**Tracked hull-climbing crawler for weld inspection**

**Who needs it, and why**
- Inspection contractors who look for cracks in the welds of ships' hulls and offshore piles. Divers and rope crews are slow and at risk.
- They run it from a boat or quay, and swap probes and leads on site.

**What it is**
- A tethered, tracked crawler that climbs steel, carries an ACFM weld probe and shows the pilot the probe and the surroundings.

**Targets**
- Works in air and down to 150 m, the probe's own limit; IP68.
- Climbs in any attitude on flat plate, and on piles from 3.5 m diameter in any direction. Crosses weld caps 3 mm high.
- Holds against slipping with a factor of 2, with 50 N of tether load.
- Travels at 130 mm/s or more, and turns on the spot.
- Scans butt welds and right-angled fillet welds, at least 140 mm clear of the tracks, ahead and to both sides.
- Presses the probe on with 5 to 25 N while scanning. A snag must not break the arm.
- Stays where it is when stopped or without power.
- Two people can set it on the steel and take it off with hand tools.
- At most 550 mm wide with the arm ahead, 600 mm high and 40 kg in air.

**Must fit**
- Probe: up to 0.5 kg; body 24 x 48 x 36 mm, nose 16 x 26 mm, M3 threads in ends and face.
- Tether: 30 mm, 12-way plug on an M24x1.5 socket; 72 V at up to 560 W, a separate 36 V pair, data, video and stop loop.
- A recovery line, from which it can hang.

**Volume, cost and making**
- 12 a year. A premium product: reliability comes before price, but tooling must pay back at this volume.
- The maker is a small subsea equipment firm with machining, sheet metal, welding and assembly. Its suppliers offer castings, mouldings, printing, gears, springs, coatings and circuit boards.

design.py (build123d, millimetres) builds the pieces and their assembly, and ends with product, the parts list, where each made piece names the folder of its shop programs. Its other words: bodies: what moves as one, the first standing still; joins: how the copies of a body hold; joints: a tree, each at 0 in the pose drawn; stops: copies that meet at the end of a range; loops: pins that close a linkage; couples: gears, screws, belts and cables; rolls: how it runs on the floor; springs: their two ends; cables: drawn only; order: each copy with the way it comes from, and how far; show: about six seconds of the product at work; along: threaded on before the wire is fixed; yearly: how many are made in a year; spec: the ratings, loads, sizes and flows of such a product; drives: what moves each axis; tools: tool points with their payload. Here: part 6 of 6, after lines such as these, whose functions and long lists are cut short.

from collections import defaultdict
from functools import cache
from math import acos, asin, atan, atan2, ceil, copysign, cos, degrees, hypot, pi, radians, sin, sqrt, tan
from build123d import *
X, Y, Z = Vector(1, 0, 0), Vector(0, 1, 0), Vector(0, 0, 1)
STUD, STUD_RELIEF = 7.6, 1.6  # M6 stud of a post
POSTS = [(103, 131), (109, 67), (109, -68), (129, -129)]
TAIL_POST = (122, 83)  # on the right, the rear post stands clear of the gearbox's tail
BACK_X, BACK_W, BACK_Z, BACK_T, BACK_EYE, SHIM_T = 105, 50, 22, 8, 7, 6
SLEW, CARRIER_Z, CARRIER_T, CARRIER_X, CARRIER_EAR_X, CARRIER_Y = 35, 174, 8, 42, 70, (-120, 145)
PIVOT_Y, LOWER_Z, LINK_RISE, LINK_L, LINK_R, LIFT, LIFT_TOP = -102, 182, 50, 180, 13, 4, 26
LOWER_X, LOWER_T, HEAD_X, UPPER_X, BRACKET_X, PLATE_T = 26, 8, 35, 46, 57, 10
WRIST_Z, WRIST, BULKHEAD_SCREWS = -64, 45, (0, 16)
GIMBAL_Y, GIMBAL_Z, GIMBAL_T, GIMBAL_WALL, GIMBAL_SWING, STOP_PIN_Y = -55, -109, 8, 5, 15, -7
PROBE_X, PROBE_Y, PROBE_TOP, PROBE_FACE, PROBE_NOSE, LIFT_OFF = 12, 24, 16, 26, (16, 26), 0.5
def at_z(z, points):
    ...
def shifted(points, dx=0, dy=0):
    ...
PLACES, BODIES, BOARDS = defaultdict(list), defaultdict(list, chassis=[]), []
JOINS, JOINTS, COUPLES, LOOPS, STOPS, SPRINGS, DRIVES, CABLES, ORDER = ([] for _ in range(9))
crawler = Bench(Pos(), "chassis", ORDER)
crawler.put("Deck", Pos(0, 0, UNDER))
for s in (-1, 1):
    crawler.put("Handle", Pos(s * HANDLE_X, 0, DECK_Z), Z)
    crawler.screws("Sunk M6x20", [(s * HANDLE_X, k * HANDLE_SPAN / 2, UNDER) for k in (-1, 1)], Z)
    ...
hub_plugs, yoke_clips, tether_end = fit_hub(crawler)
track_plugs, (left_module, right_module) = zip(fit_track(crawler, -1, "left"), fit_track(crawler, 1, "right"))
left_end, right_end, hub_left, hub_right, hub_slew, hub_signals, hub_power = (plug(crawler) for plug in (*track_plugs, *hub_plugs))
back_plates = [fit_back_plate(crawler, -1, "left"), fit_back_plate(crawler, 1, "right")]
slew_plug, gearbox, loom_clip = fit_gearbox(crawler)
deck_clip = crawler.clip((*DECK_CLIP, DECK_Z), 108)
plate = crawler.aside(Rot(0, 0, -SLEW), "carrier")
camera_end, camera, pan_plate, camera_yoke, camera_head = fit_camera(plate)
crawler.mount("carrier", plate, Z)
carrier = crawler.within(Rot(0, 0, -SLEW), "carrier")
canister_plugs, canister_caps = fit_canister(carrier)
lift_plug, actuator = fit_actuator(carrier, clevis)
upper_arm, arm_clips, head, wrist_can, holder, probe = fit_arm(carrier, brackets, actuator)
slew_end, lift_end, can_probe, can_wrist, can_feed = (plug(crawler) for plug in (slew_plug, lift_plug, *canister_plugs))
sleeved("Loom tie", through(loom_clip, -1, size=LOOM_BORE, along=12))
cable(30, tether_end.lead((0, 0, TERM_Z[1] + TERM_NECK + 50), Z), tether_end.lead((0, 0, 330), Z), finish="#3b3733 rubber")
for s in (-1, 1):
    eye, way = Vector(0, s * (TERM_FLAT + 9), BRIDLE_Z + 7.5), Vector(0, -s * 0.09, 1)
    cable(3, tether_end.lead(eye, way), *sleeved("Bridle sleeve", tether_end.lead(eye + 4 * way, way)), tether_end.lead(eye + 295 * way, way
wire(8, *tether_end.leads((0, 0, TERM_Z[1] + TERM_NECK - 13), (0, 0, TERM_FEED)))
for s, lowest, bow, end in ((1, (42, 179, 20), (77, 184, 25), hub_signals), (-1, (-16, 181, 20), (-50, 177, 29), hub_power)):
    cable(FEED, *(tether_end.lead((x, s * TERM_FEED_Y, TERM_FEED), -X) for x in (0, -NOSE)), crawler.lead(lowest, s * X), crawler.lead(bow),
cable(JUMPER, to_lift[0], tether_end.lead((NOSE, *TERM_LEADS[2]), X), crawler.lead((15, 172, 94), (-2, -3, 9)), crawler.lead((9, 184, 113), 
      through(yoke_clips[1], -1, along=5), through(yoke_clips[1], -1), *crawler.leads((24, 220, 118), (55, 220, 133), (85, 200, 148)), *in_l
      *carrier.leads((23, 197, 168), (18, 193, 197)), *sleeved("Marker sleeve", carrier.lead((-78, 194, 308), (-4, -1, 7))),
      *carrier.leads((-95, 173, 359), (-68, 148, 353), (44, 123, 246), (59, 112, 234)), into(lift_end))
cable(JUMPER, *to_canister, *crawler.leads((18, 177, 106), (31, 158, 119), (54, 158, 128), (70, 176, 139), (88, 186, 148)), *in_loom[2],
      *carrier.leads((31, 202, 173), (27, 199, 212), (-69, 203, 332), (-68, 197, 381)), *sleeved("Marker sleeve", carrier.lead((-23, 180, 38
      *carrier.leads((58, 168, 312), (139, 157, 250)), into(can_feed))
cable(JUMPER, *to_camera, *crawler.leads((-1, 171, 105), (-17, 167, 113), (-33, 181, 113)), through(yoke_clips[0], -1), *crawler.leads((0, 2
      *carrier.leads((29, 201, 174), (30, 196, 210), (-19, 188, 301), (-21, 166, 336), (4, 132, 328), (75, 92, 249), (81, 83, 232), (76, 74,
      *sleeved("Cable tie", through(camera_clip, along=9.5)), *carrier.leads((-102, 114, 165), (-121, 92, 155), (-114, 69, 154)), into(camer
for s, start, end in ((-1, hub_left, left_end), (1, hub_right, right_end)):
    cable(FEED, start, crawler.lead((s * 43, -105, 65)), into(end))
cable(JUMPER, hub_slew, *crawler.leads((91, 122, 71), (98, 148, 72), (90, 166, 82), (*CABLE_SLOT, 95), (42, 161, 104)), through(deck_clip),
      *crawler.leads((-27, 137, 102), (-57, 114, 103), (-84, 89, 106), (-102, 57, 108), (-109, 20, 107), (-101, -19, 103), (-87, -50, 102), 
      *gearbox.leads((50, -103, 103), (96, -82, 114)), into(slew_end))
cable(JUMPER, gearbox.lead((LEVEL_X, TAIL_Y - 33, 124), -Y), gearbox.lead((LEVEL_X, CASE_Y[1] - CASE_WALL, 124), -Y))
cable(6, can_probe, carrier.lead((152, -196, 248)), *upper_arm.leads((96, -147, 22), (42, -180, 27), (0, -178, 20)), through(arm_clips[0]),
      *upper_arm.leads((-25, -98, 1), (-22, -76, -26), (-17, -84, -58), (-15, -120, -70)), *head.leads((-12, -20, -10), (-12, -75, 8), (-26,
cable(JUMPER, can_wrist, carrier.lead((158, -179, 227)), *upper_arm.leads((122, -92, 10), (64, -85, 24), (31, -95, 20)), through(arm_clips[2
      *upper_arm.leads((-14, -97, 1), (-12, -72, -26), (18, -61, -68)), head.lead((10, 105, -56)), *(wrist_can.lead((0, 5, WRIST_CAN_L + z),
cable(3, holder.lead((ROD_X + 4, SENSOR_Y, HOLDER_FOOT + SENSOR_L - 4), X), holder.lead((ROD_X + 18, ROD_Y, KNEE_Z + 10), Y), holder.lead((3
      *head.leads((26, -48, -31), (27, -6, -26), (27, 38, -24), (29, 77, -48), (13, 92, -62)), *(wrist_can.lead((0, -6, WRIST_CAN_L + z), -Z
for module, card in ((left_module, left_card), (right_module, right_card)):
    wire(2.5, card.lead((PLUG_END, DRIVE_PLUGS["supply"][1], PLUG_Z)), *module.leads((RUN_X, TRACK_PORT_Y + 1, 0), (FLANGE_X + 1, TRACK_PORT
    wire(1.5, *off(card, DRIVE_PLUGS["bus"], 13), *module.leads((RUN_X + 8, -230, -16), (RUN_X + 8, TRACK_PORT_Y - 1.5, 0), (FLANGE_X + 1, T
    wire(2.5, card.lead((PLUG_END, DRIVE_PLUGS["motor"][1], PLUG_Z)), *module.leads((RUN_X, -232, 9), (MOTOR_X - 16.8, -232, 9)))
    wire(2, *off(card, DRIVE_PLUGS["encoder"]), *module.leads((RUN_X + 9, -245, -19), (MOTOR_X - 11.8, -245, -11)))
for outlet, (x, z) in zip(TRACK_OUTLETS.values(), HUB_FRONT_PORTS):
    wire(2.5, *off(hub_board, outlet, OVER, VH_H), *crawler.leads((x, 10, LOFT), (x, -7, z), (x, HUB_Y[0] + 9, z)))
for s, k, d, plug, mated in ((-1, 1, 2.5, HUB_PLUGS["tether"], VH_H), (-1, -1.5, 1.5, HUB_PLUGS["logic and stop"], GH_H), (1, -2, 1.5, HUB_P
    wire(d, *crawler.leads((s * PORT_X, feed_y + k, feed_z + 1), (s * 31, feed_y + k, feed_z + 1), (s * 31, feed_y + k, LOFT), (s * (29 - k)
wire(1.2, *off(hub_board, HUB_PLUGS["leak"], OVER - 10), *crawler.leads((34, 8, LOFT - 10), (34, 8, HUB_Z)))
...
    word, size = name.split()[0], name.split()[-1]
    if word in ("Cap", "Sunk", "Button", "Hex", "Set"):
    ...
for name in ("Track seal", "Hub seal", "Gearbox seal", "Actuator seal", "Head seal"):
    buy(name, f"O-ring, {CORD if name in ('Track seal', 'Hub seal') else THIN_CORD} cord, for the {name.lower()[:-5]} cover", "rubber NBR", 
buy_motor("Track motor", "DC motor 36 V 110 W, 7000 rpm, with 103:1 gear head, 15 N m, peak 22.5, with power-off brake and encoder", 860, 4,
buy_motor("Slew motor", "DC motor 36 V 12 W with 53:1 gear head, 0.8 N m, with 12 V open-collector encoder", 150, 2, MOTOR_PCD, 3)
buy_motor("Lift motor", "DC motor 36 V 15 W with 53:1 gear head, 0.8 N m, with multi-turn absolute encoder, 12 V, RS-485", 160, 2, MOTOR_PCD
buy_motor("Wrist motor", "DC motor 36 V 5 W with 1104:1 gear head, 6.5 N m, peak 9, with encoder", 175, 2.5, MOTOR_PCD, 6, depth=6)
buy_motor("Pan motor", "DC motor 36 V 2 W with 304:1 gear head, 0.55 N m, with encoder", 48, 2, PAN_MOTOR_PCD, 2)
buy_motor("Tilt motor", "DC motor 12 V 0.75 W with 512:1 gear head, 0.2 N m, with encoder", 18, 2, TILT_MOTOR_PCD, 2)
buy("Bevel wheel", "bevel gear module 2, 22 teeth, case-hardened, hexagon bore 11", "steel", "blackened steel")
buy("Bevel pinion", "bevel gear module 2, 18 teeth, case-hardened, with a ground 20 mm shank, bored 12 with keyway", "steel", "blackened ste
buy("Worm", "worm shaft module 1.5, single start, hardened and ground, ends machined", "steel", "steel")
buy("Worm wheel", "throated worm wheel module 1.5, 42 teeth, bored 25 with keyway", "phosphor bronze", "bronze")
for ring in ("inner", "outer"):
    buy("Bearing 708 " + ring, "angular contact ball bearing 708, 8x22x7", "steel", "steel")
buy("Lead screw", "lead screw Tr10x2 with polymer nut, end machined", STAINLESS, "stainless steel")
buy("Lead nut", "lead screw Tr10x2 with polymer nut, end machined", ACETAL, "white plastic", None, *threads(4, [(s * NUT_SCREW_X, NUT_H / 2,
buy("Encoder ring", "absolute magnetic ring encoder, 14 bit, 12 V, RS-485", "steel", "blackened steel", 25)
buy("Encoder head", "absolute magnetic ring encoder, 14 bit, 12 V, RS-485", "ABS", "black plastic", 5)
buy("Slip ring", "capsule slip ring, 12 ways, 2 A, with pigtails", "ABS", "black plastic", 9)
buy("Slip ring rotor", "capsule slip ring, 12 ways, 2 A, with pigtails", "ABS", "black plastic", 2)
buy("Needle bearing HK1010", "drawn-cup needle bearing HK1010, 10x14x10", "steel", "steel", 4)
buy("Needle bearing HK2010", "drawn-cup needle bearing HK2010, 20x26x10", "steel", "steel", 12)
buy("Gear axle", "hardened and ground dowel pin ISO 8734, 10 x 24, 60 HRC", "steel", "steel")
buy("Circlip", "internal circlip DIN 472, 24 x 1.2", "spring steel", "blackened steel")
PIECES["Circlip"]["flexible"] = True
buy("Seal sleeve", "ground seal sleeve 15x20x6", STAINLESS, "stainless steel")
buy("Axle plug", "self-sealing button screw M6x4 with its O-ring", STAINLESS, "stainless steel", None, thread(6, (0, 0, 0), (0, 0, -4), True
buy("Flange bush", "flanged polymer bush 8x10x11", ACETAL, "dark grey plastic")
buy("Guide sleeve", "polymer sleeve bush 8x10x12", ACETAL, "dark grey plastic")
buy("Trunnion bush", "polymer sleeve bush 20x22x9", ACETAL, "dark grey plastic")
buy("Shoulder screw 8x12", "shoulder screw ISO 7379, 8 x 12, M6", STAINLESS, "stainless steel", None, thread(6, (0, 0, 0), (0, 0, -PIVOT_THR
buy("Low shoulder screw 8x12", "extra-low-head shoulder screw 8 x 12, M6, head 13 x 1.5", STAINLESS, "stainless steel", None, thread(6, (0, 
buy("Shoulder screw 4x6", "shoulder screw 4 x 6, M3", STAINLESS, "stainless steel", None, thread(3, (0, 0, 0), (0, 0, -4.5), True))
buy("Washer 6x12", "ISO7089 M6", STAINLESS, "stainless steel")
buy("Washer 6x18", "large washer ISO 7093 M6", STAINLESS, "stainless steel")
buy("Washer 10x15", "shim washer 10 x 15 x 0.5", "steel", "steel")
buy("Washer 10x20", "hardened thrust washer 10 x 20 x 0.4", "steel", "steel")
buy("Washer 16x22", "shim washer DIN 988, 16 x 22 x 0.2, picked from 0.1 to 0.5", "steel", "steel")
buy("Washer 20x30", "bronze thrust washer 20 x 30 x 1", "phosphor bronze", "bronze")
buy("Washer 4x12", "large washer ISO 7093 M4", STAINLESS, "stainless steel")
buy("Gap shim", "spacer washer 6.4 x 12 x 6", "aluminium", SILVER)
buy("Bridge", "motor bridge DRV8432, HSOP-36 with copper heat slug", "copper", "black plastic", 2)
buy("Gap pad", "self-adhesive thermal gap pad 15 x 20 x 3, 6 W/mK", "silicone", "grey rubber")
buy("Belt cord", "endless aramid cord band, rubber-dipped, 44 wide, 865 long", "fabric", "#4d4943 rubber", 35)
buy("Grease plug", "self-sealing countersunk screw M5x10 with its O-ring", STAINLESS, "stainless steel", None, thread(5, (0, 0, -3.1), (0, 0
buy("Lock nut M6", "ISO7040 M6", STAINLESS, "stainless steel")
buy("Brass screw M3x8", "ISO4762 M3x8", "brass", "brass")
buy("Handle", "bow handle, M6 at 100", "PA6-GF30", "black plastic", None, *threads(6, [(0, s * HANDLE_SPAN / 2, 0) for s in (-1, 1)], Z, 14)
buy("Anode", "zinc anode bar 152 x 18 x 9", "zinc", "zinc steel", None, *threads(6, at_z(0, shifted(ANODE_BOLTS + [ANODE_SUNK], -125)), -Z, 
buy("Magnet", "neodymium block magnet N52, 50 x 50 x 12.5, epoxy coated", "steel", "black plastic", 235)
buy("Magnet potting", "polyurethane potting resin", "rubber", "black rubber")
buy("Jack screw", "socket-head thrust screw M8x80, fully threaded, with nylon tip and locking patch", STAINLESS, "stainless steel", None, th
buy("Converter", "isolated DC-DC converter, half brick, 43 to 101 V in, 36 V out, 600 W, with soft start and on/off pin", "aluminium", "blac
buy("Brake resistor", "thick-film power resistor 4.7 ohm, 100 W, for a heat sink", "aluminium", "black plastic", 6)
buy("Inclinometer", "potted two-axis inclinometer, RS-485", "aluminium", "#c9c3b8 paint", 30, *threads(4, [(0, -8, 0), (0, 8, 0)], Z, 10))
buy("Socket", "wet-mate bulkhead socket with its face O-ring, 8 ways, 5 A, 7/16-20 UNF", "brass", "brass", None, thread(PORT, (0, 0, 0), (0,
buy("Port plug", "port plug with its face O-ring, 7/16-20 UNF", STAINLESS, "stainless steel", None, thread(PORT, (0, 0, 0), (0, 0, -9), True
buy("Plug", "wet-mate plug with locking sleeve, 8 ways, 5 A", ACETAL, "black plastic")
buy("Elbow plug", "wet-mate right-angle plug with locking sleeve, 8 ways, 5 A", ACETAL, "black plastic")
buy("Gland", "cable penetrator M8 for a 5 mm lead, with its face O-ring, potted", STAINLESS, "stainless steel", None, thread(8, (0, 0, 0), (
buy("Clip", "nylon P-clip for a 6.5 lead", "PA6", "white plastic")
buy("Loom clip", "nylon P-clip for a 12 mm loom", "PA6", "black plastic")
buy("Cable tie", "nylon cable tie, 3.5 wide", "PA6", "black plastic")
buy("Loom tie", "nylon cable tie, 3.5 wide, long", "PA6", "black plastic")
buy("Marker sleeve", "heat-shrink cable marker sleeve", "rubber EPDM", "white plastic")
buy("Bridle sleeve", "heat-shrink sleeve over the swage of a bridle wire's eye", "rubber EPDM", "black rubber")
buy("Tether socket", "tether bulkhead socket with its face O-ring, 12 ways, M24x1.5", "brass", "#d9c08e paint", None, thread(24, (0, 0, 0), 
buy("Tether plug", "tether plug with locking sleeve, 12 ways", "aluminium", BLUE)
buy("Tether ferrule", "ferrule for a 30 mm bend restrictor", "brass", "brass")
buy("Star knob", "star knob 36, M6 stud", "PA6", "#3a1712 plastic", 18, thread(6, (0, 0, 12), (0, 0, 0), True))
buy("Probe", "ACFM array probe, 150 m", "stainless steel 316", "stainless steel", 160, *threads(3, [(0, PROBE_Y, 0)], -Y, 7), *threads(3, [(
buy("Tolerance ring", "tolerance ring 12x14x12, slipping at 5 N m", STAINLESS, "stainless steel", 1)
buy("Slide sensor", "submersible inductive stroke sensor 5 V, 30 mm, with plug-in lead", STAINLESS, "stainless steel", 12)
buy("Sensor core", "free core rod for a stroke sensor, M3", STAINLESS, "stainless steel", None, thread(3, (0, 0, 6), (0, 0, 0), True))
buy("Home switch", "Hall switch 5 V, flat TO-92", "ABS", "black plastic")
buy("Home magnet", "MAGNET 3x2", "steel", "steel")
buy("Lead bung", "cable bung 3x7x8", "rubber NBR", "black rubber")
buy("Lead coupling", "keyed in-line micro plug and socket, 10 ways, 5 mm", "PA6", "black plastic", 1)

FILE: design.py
buy("Zoom block", "zoom camera block 12 V 2 W", "ABS", "black plastic", 45)
buy("Window", "optical glass disc 22 x 4", "glass", "clear")
buy("Lamp", "sealed LED lamp 12 V 1 W, 8 mm", "glass", "#fff6d8 plastic")

# Threads between made pieces
for name in ("Magnet post", "Pivot spacer"):
    PIECES[name]["threads"] = [thread(6, (0, 0, -STUD_RELIEF), (0, 0, -STUD), True)]
PIECES["Back plate"]["threads"] = threads(6, at_z(BACK_T, shifted(POSTS + [TAIL_POST], -BACK_X)), -Z, BACK_T)
PIECES["Lower link"]["threads"] = threads(6, [(0, 0, LOWER_T)], -Z, LOWER_T)

PRESSED = 12  # the springs then press the probe on with 14 N; the lift holds this reading of the slide sensor
TOUCH_DOWN = ceil(10 * degrees(asin((PROBE_FACE - PRESSED - GIMBAL_Z - WRIST_Z - LOWER_Z) / LINK_L))) / 10 - LIFT  # lift at which it does so on flat steel

product = {
    "name": "Magnetic track crawler for weld inspection",
    "yearly": 12,
    "pieces": PIECES,
    "bodies": BODIES,
    # Bought bearings, seals, bushes, dowels and keys are drawn at their nominal size: their interference is the fit class of the seat
    "joins": JOINS,
    "joints": JOINTS,
    "loops": LOOPS,
    "couples": COUPLES,
    "stops": STOPS,
    "springs": SPRINGS,
    "drives": DRIVES,
    "tools": [{"on": "Probe-1", "at": probe.point((0, 0, -PROBE_FACE)), "payload_kg": 0.5}],
    "rolls": {"along": [0, -1, 0], "wheels": [["left track", "Drive wheel-1"], ["right track", "Drive wheel-2"]]},  # the wheels run inside the belts
    # Supply, isolated and monitored, from the surface through tether and power lead to the hub board: 72 V, 7.5 A on doubled contacts (10 A fuse), and the logic rail.
    # The stop button at the surface opens a two-pole contactor in the 72 V, and ends the 20 mA that an optocoupler needs to run the converter. A leak or a break
    #   in that loop stops it too, and the controller checks that the rail falls. Brakes, worm and lead screw then hold, and so do the magnets.
    # Drives' rail, 36 V, 16.7 A, for 13.2 with all motors at their limits: converter in the hub, which starts softly. Each outlet is fused: the tracks with 7 A, the others with 1.
    # Braking: over 39.3 V the hub board switches the brake resistor on; it takes 8.4 A, and the tracks give back 7.8 at most.
    # Logic rail, 36 V, 0.6 A: its own pair in the tether, 1 A fuse. Each board makes 12 V, 1 A and 5 V from it, so counts, camera and lamps outlast a stop or a short.
    # Track motors (36 V, 3.6 A, limit 6 A), their brakes and encoders: the drive board in each module; both rails and RS-485 by the two front leads (7 cores, power doubled).
    # Each other motor has an axis board, which measures its current and limits it to what gives the listed peak torque.
    # Slew motor (0.4 A) and encoder: upper axis board in the hub; ring encoder and inclinometer: that board's 12 V and bus outlet; all by the lead round the gearbox (8 cores).
    # Lift motor (0.5 A): lower axis board in the hub; absolute encoder: its 12 V and bus outlet; by signal lead (8 cores), the termination's splice and the lift lead (6).
    # Wrist motor (0.15 A), its encoder and the slide sensor: axis board in the canister, by the wrist lead (7 cores).
    # Probe (field coil 0.5 A at 5 kHz, two sensor coils, multiplexer): probe board, by the screened probe lead (8 cores); the board hangs on the wrist board's 12 V and bus outlet.
    # Pan motor (0.06 A), encoder and home switch: lower axis board in the camera. Tilt motor (12 V, 0.06 A) and encoder, zoom block and lamps (12 V): upper one, by slip ring and head lead.
    # At power-up the pan runs to its switch, and wrist and tilt run to their stop pins at half current; slew and lift know their angles.
    # Canister (5 cores) and camera (7) have both rails and RS-485 by the signal lead and their leads from the termination; video goes up the tether. Leak probe: on the hub board.
    "cables": CABLES,
    "order": ORDER,
    "show": [
        {"move": {"slew": SLEW, "lift": LIFT_TOP - LIFT, "wrist": -WRIST, "tilt": -45}, "seconds": 1.5},
        {"move": {"lift": TOUCH_DOWN, "probe slide": PRESSED}, "seconds": 1},
        {"move": {"roll": 250}, "seconds": 2, "steady": True},
        {"move": {"slew": SLEW + 90, "lift": LIFT_TOP - LIFT, "probe slide": 0, "pan": 90, "tilt": 20}, "seconds": 1.5},
        {"move": {"lift": TOUCH_DOWN, "probe slide": PRESSED, "pan": 0, "tilt": -45}, "seconds": 1},
    ],
    "spec": {
        "grams": 30000,
        "volts": 72, "watts": 560, "ip": 68,
        "loads": [{"on": plate, "newtons": 1200, "way": [0, 0, -1]} for plate in back_plates],  # the magnets' pull
    },
}
